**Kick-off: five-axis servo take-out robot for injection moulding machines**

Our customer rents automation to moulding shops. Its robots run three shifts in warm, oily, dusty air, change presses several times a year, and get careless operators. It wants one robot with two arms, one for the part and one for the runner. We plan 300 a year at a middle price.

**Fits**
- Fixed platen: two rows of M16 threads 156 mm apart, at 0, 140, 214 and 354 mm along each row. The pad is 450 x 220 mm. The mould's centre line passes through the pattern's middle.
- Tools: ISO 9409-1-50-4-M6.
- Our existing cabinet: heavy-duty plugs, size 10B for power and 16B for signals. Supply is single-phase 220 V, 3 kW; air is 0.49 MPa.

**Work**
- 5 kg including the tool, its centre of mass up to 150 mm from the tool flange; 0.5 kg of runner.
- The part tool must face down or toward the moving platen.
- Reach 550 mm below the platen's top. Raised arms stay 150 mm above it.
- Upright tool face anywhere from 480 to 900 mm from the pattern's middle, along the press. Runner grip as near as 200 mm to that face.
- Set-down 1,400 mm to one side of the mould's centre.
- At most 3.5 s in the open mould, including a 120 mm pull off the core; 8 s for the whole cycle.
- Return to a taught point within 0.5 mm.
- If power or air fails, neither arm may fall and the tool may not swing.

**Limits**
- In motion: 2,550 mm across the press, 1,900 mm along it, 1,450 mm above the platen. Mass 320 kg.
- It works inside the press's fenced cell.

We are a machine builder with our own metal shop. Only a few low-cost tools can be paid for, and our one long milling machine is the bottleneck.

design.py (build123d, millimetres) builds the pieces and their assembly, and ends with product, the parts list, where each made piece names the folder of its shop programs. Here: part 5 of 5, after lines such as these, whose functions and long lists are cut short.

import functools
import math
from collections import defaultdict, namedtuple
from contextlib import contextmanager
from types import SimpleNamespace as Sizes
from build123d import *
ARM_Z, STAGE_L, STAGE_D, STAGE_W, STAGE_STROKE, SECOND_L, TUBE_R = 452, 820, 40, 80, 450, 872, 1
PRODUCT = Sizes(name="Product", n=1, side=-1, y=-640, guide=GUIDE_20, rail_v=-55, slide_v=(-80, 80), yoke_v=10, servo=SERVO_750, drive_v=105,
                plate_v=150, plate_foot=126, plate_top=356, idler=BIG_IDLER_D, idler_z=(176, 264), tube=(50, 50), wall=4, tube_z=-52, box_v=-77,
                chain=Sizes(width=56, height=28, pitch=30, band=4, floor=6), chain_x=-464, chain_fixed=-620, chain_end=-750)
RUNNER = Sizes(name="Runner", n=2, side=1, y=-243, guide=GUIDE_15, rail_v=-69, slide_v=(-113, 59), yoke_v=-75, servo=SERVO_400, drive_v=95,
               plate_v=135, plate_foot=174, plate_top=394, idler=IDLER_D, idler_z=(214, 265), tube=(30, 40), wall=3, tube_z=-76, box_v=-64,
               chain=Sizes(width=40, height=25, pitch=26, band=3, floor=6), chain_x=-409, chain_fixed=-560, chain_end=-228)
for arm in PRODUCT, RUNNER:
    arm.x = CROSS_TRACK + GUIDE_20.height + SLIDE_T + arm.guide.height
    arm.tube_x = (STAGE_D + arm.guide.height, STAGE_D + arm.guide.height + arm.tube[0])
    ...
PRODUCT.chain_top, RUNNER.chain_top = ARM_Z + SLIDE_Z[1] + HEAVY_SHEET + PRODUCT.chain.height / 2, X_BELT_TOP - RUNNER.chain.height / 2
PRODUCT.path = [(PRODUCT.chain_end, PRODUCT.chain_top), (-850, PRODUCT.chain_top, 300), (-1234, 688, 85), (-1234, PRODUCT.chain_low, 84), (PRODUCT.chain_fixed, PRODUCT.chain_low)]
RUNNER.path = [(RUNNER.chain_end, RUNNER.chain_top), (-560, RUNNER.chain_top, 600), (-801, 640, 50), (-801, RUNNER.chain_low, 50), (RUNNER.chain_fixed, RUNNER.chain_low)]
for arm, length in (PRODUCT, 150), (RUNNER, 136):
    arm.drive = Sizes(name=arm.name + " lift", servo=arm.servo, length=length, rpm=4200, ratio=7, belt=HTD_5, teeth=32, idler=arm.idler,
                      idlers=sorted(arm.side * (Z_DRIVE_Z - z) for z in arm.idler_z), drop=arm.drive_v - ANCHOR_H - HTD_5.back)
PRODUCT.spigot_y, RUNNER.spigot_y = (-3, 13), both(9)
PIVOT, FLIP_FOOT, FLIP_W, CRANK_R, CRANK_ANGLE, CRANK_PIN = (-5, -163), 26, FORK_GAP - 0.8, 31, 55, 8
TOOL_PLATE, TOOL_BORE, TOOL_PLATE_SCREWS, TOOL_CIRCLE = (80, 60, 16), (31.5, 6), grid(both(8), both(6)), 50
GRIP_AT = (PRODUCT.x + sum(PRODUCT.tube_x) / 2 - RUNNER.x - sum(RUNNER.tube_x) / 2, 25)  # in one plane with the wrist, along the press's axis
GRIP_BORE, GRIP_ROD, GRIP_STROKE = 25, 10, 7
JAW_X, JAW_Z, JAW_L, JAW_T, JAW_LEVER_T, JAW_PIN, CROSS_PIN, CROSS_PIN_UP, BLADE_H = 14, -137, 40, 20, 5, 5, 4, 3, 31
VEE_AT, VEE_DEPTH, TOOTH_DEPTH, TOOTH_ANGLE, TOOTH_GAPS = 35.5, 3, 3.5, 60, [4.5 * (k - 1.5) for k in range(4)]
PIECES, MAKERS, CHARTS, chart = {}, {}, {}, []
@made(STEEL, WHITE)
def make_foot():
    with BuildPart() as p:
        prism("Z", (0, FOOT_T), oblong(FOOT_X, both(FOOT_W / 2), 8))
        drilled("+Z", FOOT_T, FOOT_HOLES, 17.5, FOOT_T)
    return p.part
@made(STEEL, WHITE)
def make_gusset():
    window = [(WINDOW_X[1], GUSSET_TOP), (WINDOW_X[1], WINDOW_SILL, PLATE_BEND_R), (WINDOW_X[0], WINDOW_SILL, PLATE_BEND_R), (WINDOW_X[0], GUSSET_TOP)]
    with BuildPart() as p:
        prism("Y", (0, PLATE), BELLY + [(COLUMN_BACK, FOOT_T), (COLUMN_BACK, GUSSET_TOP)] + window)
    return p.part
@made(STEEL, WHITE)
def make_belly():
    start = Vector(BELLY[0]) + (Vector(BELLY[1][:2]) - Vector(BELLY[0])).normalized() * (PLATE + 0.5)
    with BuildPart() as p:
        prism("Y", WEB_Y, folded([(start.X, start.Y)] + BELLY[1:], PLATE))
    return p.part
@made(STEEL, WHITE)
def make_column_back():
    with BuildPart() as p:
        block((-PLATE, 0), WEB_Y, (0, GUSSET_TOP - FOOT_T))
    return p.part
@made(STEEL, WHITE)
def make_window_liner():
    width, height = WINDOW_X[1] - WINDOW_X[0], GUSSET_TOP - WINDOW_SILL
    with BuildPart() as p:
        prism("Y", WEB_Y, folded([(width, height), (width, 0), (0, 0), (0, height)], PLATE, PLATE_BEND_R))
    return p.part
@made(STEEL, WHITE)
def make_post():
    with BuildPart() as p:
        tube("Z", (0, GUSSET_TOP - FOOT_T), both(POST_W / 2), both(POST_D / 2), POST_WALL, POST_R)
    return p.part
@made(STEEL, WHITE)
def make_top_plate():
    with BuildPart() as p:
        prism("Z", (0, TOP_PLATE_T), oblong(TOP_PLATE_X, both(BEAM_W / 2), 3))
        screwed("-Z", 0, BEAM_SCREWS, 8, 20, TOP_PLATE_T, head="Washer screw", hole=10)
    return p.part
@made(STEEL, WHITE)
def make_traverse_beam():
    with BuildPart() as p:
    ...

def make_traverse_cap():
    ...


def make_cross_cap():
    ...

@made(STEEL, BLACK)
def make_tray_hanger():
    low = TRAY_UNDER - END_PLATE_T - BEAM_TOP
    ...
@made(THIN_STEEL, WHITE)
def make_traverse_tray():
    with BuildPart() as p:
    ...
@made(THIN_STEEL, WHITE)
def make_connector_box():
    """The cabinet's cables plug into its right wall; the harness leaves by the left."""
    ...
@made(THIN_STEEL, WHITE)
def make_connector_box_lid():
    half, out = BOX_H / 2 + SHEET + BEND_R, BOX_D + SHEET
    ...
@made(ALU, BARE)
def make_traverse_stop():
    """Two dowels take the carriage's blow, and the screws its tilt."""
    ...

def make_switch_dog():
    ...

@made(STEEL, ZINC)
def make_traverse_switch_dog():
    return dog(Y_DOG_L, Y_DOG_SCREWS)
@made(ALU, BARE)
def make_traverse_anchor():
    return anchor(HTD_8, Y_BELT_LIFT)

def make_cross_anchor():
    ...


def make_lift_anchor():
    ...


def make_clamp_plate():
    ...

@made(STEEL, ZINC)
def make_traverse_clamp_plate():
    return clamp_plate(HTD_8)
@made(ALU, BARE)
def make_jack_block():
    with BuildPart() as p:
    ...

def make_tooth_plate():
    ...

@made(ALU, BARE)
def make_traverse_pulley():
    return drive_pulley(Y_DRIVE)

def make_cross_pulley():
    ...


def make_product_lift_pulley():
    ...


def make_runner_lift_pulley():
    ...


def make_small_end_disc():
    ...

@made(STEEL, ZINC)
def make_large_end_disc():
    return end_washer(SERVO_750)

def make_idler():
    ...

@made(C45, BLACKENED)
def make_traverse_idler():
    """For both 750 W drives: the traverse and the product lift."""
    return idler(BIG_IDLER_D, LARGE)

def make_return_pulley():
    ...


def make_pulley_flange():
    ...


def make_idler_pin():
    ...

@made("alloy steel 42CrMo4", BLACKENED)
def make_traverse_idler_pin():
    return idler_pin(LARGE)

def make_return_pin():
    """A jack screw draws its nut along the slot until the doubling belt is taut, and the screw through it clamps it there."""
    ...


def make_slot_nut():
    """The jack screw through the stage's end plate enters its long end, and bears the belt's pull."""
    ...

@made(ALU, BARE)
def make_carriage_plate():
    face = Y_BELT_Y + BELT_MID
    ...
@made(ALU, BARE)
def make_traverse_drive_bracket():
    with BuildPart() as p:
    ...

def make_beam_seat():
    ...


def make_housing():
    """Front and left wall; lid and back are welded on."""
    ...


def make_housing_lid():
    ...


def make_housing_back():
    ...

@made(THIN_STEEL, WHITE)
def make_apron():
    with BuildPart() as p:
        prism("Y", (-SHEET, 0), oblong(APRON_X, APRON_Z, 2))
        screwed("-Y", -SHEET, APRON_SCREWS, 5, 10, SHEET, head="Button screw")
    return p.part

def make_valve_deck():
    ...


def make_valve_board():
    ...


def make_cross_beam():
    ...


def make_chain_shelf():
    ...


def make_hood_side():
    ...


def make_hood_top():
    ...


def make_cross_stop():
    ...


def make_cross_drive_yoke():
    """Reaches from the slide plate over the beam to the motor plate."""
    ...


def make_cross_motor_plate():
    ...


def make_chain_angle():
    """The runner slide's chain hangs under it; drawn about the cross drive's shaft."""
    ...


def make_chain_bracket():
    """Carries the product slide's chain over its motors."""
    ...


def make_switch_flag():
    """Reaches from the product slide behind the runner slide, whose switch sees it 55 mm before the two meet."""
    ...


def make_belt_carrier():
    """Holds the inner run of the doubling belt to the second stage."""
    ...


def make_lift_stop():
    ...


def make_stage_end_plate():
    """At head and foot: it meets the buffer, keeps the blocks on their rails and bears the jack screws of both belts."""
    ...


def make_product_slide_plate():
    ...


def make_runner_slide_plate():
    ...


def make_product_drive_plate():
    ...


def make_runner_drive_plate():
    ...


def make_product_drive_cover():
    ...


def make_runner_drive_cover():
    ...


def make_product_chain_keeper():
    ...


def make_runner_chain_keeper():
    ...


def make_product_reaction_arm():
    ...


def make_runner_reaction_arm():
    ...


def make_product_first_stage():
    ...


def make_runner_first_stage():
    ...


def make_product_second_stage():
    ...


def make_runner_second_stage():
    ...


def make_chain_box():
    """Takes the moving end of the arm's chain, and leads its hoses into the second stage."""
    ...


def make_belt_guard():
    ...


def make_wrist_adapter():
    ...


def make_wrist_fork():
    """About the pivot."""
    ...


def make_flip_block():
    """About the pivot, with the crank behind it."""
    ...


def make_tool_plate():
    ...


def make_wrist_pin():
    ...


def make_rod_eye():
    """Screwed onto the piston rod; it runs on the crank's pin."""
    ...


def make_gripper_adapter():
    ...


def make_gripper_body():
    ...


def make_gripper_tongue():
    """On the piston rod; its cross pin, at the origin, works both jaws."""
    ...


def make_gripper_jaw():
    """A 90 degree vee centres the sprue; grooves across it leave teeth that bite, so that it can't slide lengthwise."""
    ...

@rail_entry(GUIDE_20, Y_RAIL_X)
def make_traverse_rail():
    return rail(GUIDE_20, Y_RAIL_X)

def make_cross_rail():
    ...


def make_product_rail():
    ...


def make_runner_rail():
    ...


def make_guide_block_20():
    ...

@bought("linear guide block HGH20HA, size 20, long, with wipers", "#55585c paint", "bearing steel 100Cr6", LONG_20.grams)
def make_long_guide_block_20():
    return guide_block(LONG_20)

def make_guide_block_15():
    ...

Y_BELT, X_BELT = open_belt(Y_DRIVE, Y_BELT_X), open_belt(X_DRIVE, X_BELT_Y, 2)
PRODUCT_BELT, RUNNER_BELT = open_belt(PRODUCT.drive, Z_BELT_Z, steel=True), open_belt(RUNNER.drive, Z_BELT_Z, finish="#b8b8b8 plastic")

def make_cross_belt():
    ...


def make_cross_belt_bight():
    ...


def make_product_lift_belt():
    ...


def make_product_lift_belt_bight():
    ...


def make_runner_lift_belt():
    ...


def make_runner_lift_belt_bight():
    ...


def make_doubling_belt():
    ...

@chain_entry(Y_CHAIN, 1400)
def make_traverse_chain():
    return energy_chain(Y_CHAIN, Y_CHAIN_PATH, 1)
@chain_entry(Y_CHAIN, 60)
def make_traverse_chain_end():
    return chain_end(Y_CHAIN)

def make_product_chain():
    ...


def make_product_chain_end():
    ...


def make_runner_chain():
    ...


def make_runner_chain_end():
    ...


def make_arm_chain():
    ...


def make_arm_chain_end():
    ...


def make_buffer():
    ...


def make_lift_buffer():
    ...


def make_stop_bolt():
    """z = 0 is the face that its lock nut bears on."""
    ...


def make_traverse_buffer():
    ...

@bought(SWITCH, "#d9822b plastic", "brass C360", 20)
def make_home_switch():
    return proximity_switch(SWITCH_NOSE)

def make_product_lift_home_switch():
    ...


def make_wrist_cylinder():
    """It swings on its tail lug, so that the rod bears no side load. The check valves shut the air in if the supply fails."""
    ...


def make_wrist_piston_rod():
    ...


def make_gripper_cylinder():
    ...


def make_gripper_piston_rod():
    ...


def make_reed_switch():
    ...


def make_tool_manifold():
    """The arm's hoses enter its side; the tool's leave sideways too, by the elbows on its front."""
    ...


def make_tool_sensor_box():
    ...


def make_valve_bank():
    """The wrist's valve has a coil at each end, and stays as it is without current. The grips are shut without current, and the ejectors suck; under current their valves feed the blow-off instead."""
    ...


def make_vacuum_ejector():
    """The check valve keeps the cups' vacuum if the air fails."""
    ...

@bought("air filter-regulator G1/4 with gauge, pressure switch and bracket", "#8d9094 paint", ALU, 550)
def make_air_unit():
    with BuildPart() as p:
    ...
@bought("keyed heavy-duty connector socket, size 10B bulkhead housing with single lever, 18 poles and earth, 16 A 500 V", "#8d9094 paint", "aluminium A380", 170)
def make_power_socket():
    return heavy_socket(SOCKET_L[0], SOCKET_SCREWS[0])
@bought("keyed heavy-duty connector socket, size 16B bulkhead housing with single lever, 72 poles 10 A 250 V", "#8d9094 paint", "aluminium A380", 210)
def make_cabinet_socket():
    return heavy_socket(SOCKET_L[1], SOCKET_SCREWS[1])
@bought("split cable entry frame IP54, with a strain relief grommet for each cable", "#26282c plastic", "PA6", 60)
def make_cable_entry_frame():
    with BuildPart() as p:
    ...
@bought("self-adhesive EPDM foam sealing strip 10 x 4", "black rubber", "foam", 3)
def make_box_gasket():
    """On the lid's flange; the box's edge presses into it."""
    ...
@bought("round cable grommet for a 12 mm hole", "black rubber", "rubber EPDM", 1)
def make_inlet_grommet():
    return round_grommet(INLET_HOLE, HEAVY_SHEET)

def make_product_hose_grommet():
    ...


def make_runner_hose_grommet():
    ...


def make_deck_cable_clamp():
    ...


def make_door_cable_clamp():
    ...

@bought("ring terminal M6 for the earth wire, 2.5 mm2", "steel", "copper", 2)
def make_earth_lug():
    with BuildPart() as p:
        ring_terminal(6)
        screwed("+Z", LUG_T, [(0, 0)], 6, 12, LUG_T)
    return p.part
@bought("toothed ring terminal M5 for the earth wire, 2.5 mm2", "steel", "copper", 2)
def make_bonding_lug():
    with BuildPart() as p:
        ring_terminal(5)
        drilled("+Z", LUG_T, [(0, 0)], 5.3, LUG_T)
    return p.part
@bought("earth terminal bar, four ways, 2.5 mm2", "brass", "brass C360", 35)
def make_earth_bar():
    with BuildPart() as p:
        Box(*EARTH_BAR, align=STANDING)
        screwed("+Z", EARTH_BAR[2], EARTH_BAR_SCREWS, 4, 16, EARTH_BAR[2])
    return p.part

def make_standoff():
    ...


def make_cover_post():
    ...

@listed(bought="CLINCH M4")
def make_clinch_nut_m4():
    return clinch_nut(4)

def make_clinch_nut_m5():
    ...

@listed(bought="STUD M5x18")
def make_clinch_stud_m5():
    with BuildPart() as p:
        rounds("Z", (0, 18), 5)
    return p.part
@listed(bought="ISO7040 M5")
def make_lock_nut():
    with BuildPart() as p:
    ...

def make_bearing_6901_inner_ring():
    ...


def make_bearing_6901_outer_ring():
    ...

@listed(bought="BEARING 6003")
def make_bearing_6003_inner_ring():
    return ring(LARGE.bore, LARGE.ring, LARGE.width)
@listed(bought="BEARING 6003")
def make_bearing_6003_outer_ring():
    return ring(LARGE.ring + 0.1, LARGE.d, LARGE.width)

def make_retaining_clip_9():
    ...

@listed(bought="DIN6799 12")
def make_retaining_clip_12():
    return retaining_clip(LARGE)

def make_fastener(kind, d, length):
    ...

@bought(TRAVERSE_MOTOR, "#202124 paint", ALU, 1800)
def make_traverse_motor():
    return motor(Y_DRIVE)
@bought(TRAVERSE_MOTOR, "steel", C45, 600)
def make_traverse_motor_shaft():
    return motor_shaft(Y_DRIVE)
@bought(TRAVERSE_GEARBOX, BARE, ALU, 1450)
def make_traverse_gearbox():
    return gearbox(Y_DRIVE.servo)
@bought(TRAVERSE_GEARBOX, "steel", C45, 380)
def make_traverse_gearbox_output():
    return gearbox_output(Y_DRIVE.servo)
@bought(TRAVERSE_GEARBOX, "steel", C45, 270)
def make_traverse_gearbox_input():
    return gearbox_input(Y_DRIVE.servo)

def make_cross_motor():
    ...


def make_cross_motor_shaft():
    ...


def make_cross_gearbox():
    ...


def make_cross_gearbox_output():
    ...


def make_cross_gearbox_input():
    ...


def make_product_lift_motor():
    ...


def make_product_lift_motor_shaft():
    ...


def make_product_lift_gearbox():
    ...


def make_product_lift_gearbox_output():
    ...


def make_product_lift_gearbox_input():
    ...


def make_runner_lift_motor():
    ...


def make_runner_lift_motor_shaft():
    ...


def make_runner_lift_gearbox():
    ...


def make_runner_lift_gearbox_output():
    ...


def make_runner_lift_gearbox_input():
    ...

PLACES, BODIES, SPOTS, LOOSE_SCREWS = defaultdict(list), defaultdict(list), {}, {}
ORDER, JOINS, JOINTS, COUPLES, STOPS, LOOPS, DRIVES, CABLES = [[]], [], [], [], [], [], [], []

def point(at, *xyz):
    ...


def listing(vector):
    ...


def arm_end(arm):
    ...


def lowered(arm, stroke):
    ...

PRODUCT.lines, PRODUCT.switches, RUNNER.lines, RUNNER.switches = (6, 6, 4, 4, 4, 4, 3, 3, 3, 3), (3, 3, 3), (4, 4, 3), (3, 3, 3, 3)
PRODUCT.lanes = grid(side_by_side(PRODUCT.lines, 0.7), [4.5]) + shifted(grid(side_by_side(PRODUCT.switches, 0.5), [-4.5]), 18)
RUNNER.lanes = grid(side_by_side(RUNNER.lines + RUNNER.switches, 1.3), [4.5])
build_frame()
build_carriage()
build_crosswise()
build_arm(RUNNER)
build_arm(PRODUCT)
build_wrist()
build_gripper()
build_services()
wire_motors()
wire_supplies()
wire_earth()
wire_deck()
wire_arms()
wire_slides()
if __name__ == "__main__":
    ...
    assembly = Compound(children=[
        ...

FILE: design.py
        *[at * make_traverse_buffer() for at in PLACES["Traverse buffer"]],  # Traverse buffer
        PLACES["Cross beam"][0] * make_cross_beam(),  # Cross beam-1
        PLACES["Beam seat"][0] * make_beam_seat(),  # Beam seat-1
        *[at * make_cross_rail() for at in PLACES["Cross rail"]],  # Cross rail
        *[at * make_switch_dog() for at in PLACES["Switch dog"]],  # Switch dog
        *[at * make_cross_stop() for at in PLACES["Cross stop"]],  # Cross stop
        *[at * make_buffer() for at in PLACES["Buffer"]],  # Buffer
        *[at * make_cross_anchor() for at in PLACES["Cross anchor"]],  # Cross anchor
        PLACES["Runner slide plate"][0] * make_runner_slide_plate(),  # Runner slide plate-1
        *[at * make_guide_block_20() for at in PLACES["Guide block 20"]],  # Guide block 20
        *[at * make_guide_block_15() for at in PLACES["Guide block 15"]],  # Guide block 15
        PLACES["Runner reaction arm"][0] * make_runner_reaction_arm(),  # Runner reaction arm-1
        *[at * make_lift_stop() for at in PLACES["Lift stop"]],  # Lift stop
        *[at * make_lift_buffer() for at in PLACES["Lift buffer"]],  # Lift buffer
        PLACES["Runner drive plate"][0] * make_runner_drive_plate(),  # Runner drive plate-1
        *[at * make_idler_pin() for at in PLACES["Idler pin"]],  # Idler pin
        PLACES["Runner lift gearbox"][0] * make_runner_lift_gearbox(),  # Runner lift gearbox-1
        PLACES["Runner lift gearbox output"][0] * make_runner_lift_gearbox_output(),  # Runner lift gearbox output-1
        PLACES["Runner lift gearbox input"][0] * make_runner_lift_gearbox_input(),  # Runner lift gearbox input-1
        PLACES["Runner lift motor"][0] * make_runner_lift_motor(),  # Runner lift motor-1
        PLACES["Runner lift motor shaft"][0] * make_runner_lift_motor_shaft(),  # Runner lift motor shaft-1
        PLACES["Runner lift pulley"][0] * make_runner_lift_pulley(),  # Runner lift pulley-1
        *[at * make_small_end_disc() for at in PLACES["Small end disc"]],  # Small end disc
        *[at * make_idler() for at in PLACES["Idler"]],  # Idler
        *[at * make_bearing_6901_inner_ring() for at in PLACES["Bearing 6901 inner ring"]],  # Bearing 6901 inner ring
        *[at * make_bearing_6901_outer_ring() for at in PLACES["Bearing 6901 outer ring"]],  # Bearing 6901 outer ring
        *[at * make_retaining_clip_9() for at in PLACES["Retaining clip 9"]],  # Retaining clip 9

        *[at * make_cross_drive_yoke() for at in PLACES["Cross drive yoke"]],  # Cross drive yoke
        *[at * make_cross_motor_plate() for at in PLACES["Cross motor plate"]],  # Cross motor plate
        *[at * make_cross_gearbox() for at in PLACES["Cross gearbox"]],  # Cross gearbox
        *[at * make_cross_gearbox_output() for at in PLACES["Cross gearbox output"]],  # Cross gearbox output
        *[at * make_cross_gearbox_input() for at in PLACES["Cross gearbox input"]],  # Cross gearbox input
        *[at * make_cross_motor() for at in PLACES["Cross motor"]],  # Cross motor
        *[at * make_cross_motor_shaft() for at in PLACES["Cross motor shaft"]],  # Cross motor shaft
        *[at * make_cross_pulley() for at in PLACES["Cross pulley"]],  # Cross pulley
        PLACES["Chain angle"][0] * make_chain_angle(),  # Chain angle-1
        PLACES["Product slide plate"][0] * make_product_slide_plate(),  # Product slide plate-1
        PLACES["Product reaction arm"][0] * make_product_reaction_arm(),  # Product reaction arm-1
        *[at * make_product_lift_home_switch() for at in PLACES["Product lift home switch"]],  # Product lift home switch
        PLACES["Product drive plate"][0] * make_product_drive_plate(),  # Product drive plate-1
        PLACES["Product lift gearbox"][0] * make_product_lift_gearbox(),  # Product lift gearbox-1
        PLACES["Product lift gearbox output"][0] * make_product_lift_gearbox_output(),  # Product lift gearbox output-1
        PLACES["Product lift gearbox input"][0] * make_product_lift_gearbox_input(),  # Product lift gearbox input-1
        PLACES["Product lift motor"][0] * make_product_lift_motor(),  # Product lift motor-1
        PLACES["Product lift motor shaft"][0] * make_product_lift_motor_shaft(),  # Product lift motor shaft-1
        PLACES["Product lift pulley"][0] * make_product_lift_pulley(),  # Product lift pulley-1
        PLACES["Chain bracket"][0] * make_chain_bracket(),  # Chain bracket-1
        PLACES["Switch flag"][0] * make_switch_flag(),  # Switch flag-1
        PLACES["Cross belt"][0] * make_cross_belt(),  # Cross belt-1
        *[at * make_cross_belt_bight() for at in PLACES["Cross belt bight"]],  # Cross belt bight
        *[at * make_clamp_plate() for at in PLACES["Clamp plate"]],  # Clamp plate
        PLACES["Runner first stage"][0] * make_runner_first_stage(),  # Runner first stage-1
        *[at * make_runner_rail() for at in PLACES["Runner rail"]],  # Runner rail
        *[at * make_slot_nut() for at in PLACES["Slot nut"]],  # Slot nut
        *[at * make_return_pin() for at in PLACES["Return pin"]],  # Return pin
        *[at * make_return_pulley() for at in PLACES["Return pulley"]],  # Return pulley
        *[at * make_pulley_flange() for at in PLACES["Pulley flange"]],  # Pulley flange
        *[at * make_doubling_belt() for at in PLACES["Doubling belt"]],  # Doubling belt
        *[at * make_tooth_plate() for at in PLACES["Tooth plate"]],  # Tooth plate
        *[at * make_belt_carrier() for at in PLACES["Belt carrier"]],  # Belt carrier
        PLACES["Runner second stage"][0] * make_runner_second_stage(),  # Runner second stage-1
        *[at * make_stage_end_plate() for at in PLACES["Stage end plate"]],  # Stage end plate
        *[at * make_lift_anchor() for at in PLACES["Lift anchor"]],  # Lift anchor
        PLACES["Runner lift belt"][0] * make_runner_lift_belt(),  # Runner lift belt-1
        PLACES["Runner lift belt bight"][0] * make_runner_lift_belt_bight(),  # Runner lift belt bight-1
        PLACES["Product first stage"][0] * make_product_first_stage(),  # Product first stage-1
        *[at * make_product_rail() for at in PLACES["Product rail"]],  # Product rail
        PLACES["Product second stage"][0] * make_product_second_stage(),  # Product second stage-1
        PLACES["Product lift belt"][0] * make_product_lift_belt(),  # Product lift belt-1
        PLACES["Product lift belt bight"][0] * make_product_lift_belt_bight(),  # Product lift belt bight-1
        PLACES["Belt guard"][0] * make_belt_guard(),  # Belt guard-1
        PLACES["Wrist adapter"][0] * make_wrist_adapter(),  # Wrist adapter-1
        PLACES["Wrist cylinder"][0] * make_wrist_cylinder(),  # Wrist cylinder-1
        PLACES["Wrist piston rod"][0] * make_wrist_piston_rod(),  # Wrist piston rod-1
        *[at * make_reed_switch() for at in PLACES["Reed switch"]],  # Reed switch
        PLACES["Rod eye"][0] * make_rod_eye(),  # Rod eye-1
        PLACES["Wrist fork"][0] * make_wrist_fork(),  # Wrist fork-1
        *[at * make_stop_bolt() for at in PLACES["Stop bolt"]],  # Stop bolt
        PLACES["Flip block"][0] * make_flip_block(),  # Flip block-1
        PLACES["Wrist pin"][0] * make_wrist_pin(),  # Wrist pin-1
        PLACES["Tool plate"][0] * make_tool_plate(),  # Tool plate-1
        PLACES["Tool manifold"][0] * make_tool_manifold(),  # Tool manifold-1
        PLACES["Tool sensor box"][0] * make_tool_sensor_box(),  # Tool sensor box-1
        PLACES["Gripper adapter"][0] * make_gripper_adapter(),  # Gripper adapter-1
        PLACES["Gripper cylinder"][0] * make_gripper_cylinder(),  # Gripper cylinder-1
        PLACES["Gripper piston rod"][0] * make_gripper_piston_rod(),  # Gripper piston rod-1
        PLACES["Gripper body"][0] * make_gripper_body(),  # Gripper body-1
        PLACES["Gripper tongue"][0] * make_gripper_tongue(),  # Gripper tongue-1
        *[at * make_gripper_jaw() for at in PLACES["Gripper jaw"]],  # Gripper jaw
        PLACES["Chain shelf"][0] * make_chain_shelf(),  # Chain shelf-1
        *[at * make_clinch_nut_m5() for at in PLACES["Clinch nut m5"]],  # Clinch nut m5
        *[at * make_runner_hose_grommet() for at in PLACES["Runner hose grommet"]],  # Runner hose grommet
        *[at * make_cover_post() for at in PLACES["Cover post"]],  # Cover post
        *[at * make_chain_box() for at in PLACES["Chain box"]],  # Chain box
        PLACES["Runner drive cover"][0] * make_runner_drive_cover(),  # Runner drive cover-1
        PLACES["Runner chain end"][0] * make_runner_chain_end(),  # Runner chain end-1
        *[at * make_arm_chain_end() for at in PLACES["Arm chain end"]],  # Arm chain end
        *[at * make_arm_chain() for at in PLACES["Arm chain"]],  # Arm chain
        PLACES["Runner chain keeper"][0] * make_runner_chain_keeper(),  # Runner chain keeper-1
        PLACES["Runner chain"][0] * make_runner_chain(),  # Runner chain-1
        *[at * make_product_hose_grommet() for at in PLACES["Product hose grommet"]],  # Product hose grommet
        PLACES["Product drive cover"][0] * make_product_drive_cover(),  # Product drive cover-1
        PLACES["Product chain end"][0] * make_product_chain_end(),  # Product chain end-1
        PLACES["Product chain keeper"][0] * make_product_chain_keeper(),  # Product chain keeper-1
        PLACES["Product chain"][0] * make_product_chain(),  # Product chain-1
        PLACES["Hood side"][0] * make_hood_side(),  # Hood side-1
        PLACES["Hood top"][0] * make_hood_top(),  # Hood top-1
        PLACES["Deck cable clamp"][0] * make_deck_cable_clamp(),  # Deck cable clamp-1
        PLACES["Door cable clamp"][0] * make_door_cable_clamp(),  # Door cable clamp-1
        PLACES["Valve deck"][0] * make_valve_deck(),  # Valve deck-1
        PLACES["Valve bank"][0] * make_valve_bank(),  # Valve bank-1
        *[at * make_vacuum_ejector() for at in PLACES["Vacuum ejector"]],  # Vacuum ejector
        *[at * make_standoff() for at in PLACES["Standoff"]],  # Standoff
        PLACES["Valve board"][0] * make_valve_board(),  # Valve board-1
        PLACES["Housing"][0] * make_housing(),  # Housing-1
        PLACES["Housing lid"][0] * make_housing_lid(),  # Housing lid-1
        PLACES["Housing back"][0] * make_housing_back(),  # Housing back-1
        *[at * make_traverse_cap() for at in PLACES["Traverse cap"]],  # Traverse cap
        PLACES["Cross cap"][0] * make_cross_cap(),  # Cross cap-1
        *[at * make_fastener("Button screw", 3, 5) for at in PLACES["Button screw M3x5 with nylon patch"]],  # Button screw M3x5 with nylon patch
        *[at * make_fastener("Button screw", 4, 6) for at in PLACES["Button screw M4x6 with nylon patch"]],  # Button screw M4x6 with nylon patch
        *[at * make_fastener("Button screw", 4, 8) for at in PLACES["Button screw M4x8 with nylon patch"]],  # Button screw M4x8 with nylon patch
        *[at * make_fastener("Button screw", 4, 10) for at in PLACES["Button screw M4x10 with nylon patch"]],  # Button screw M4x10 with nylon patch
        *[at * make_fastener("Button screw", 5, 6) for at in PLACES["Button screw M5x6 with nylon patch"]],  # Button screw M5x6 with nylon patch
        *[at * make_fastener("Button screw", 5, 10) for at in PLACES["Button screw M5x10 with nylon patch"]],  # Button screw M5x10 with nylon patch
        *[at * make_fastener("Dowel", 4, 18) for at in PLACES["Dowel 4x18"]],  # Dowel 4x18
        *[at * make_fastener("Dowel", 5, 30) for at in PLACES["Dowel 5x30"]],  # Dowel 5x30
        *[at * make_fastener("Dowel", 8, 24) for at in PLACES["Dowel 8x24"]],  # Dowel 8x24
        *[at * make_fastener("Dowel", 8, 32) for at in PLACES["Dowel 8x32"]],  # Dowel 8x32
        *[at * make_fastener("Dowel", 10, 24) for at in PLACES["Dowel 10x24"]],  # Dowel 10x24
        *[at * make_fastener("Dowel", 10, 40) for at in PLACES["Dowel 10x40"]],  # Dowel 10x40
        *[at * make_fastener("Screw", 3, 6) for at in PLACES["Screw M3x6 with nylon patch"]],  # Screw M3x6 with nylon patch
        *[at * make_fastener("Screw", 4, 8) for at in PLACES["Screw M4x8 with nylon patch"]],  # Screw M4x8 with nylon patch
        *[at * make_fastener("Screw", 4, 10) for at in PLACES["Screw M4x10 with nylon patch"]],  # Screw M4x10 with nylon patch
        *[at * make_fastener("Screw", 4, 12) for at in PLACES["Screw M4x12 with nylon patch"]],  # Screw M4x12 with nylon patch
        *[at * make_fastener("Screw", 4, 16) for at in PLACES["Screw M4x16"]],  # Screw M4x16
        *[at * make_fastener("Screw", 4, 25) for at in PLACES["Screw M4x25"]],  # Screw M4x25
        *[at * make_fastener("Screw", 4, 35) for at in PLACES["Screw M4x35"]],  # Screw M4x35
        *[at * make_fastener("Screw", 4, 50) for at in PLACES["Screw M4x50"]],  # Screw M4x50
        *[at * make_fastener("Screw", 4, 60) for at in PLACES["Screw M4x60"]],  # Screw M4x60
        *[at * make_fastener("Screw", 5, 10) for at in PLACES["Screw M5x10 with nylon patch"]],  # Screw M5x10 with nylon patch
        *[at * make_fastener("Screw", 5, 12) for at in PLACES["Screw M5x12 with nylon patch"]],  # Screw M5x12 with nylon patch
        *[at * make_fastener("Screw", 5, 16) for at in PLACES["Screw M5x16"]],  # Screw M5x16
        *[at * make_fastener("Screw", 6, 12) for at in PLACES["Screw M6x12 with nylon patch"]],  # Screw M6x12 with nylon patch
        *[at * make_fastener("Screw", 6, 16) for at in PLACES["Screw M6x16"]],  # Screw M6x16
        *[at * make_fastener("Screw", 6, 20) for at in PLACES["Screw M6x20"]],  # Screw M6x20
        *[at * make_fastener("Screw", 6, 25) for at in PLACES["Screw M6x25"]],  # Screw M6x25
        *[at * make_fastener("Screw", 6, 30) for at in PLACES["Screw M6x30"]],  # Screw M6x30
        *[at * make_fastener("Screw", 6, 35) for at in PLACES["Screw M6x35"]],  # Screw M6x35
        *[at * make_fastener("Screw", 6, 40) for at in PLACES["Screw M6x40"]],  # Screw M6x40
        *[at * make_fastener("Screw", 6, 45) for at in PLACES["Screw M6x45"]],  # Screw M6x45
        *[at * make_fastener("Screw", 6, 65) for at in PLACES["Screw M6x65"]],  # Screw M6x65
        *[at * make_fastener("Screw", 8, 16) for at in PLACES["Screw M8x16 with nylon patch"]],  # Screw M8x16 with nylon patch
        *[at * make_fastener("Screw", 8, 25) for at in PLACES["Screw M8x25"]],  # Screw M8x25
        *[at * make_fastener("Screw", 8, 40) for at in PLACES["Screw M8x40"]],  # Screw M8x40
        *[at * make_fastener("Screw", 10, 40) for at in PLACES["Screw M10x40"]],  # Screw M10x40
        *[at * make_fastener("Set screw", 5, 12) for at in PLACES["Set screw M5x12 with nylon patch"]],  # Set screw M5x12 with nylon patch
        *[at * make_fastener("Washer screw", 5, 10) for at in PLACES["Washer screw M5x10 with nylon patch"]],  # Washer screw M5x10 with nylon patch
        *[at * make_fastener("Washer screw", 5, 22) for at in PLACES["Washer screw M5x22"]],  # Washer screw M5x22
        *[at * make_fastener("Washer screw", 8, 20) for at in PLACES["Washer screw M8x20"]],  # Washer screw M8x20
    ])
    product = {
        "name": "Five-axis servo take-out robot for injection moulding machines",
        "yearly": 300,
        "pieces": PIECES,
        "bodies": BODIES,
        "joins": JOINS,
        "joints": JOINTS,
        "stops": STOPS,
        "loops": LOOPS,
        "couples": COUPLES,
        "drives": DRIVES,
        "tools": [{"on": "Tool plate-1", "at": listing(point(arm_end(PRODUCT), 0, PIVOT[0], PIVOT[1] - FLIP_FOOT - TOOL_PLATE[2])), "payload_kg": 5},
                  {"on": "Gripper jaw-1", "at": listing(point(arm_end(RUNNER), *GRIP_AT, JAW_Z - VEE_AT)), "payload_kg": 0.5}],
        # Rails, all from the control cabinet through the two sockets of the connector box:
        #   220 V motor rail, from five servo drives: 4.1 A rated and 12.3 A peak at 750 W, 2.4 A and 7.2 A at 400 W. The pendant's stop
        #   button and the press's guard loop make the drives brake at full torque; 0.3 s later the cabinet's contactor cuts them, shorts the
        #   motors through their dynamic brakes, and lets both holding brakes close. The dynamic brakes also act if the mains fails.
        #   The cabinet has the breaker, and each drive trips on its motor's overload.
        #   24 V, 3 A: two brakes of 0.4 A, switched by their drives; the valve board, fused at 1 A.
        #   5 V, 0.2 A from each drive to its encoder.
        # Y, X1, X2, Z1 and Z2 each have a power cable with earth (4 x 0.75) from 15 poles of the 16 A power socket, and an encoder cable from
        # 40 poles of the signal socket above it. That also takes the lifts' brake cores (4), the air unit's pressure switch (2) and the 25-core
        # cable to the valve board. The board's transistors drive seven coils (two vacuum, two tool grips, wrist up and down, runner gripper).
        # Its sixteen inputs take eight end switches (two on Y and on each Z, one on each X), the switch between the slides, three reed switches,
        # two vacuum switches and the tool's two grip switches. From an end switch on, the controller lets the axis only creep.
        # Earth, 2.5 mm2: power socket to beam; beam to tray; beam through the traverse chain to the carriage's bar, and from there to the housing,
        # the shelf and the hood. The slides are earthed through their motors.
        # Air at 0.49 MPa runs from the filter-regulator to the valve bank, and on to the ejectors, the tool, the wrist and the gripper.
        "cables": CABLES,
        # Cables and hoses are laid before the box's lid, the clamps, the hood and the housing go on; the order leaves them out
        "order": ORDER[0],
        "show": [
            {"move": {**lowered(PRODUCT, STAGE_STROKE), **lowered(RUNNER, STAGE_STROKE), "wrist": 90, "grip": GRIP_STROKE}, "seconds": 0.9},
            {"move": {"X1": 130, "X2": 120}, "seconds": 0.45},
            {"move": {"grip": 0}, "seconds": 0.2},
            {"move": {"X1": 0, "X2": 20}, "seconds": 0.45},
            {"move": {**lowered(PRODUCT, 0), **lowered(RUNNER, 0)}, "seconds": 0.8},
            {"move": {"Y": 700}, "seconds": 0.85},
            {"move": {"Y": 1200, "grip": GRIP_STROKE, "wrist": 0}, "seconds": 0.8},
            {"move": {**lowered(PRODUCT, 350), "X1": 80}, "seconds": 0.6},
            {"move": {**lowered(PRODUCT, 0), "X1": 0, "X2": 0, "grip": 0}, "seconds": 0.6},
            {"move": {"Y": 0}, "seconds": 1.3},
        ],
        "stands": False,  # it is bolted to the press's platen and works inside the cell's fence, with its belts open
        "mounted": ["Foot-1"],
        "spec": {"grams": 280000, "size": [2300, 1545, 1290], "volts": 220, "watts": 3000},
    }
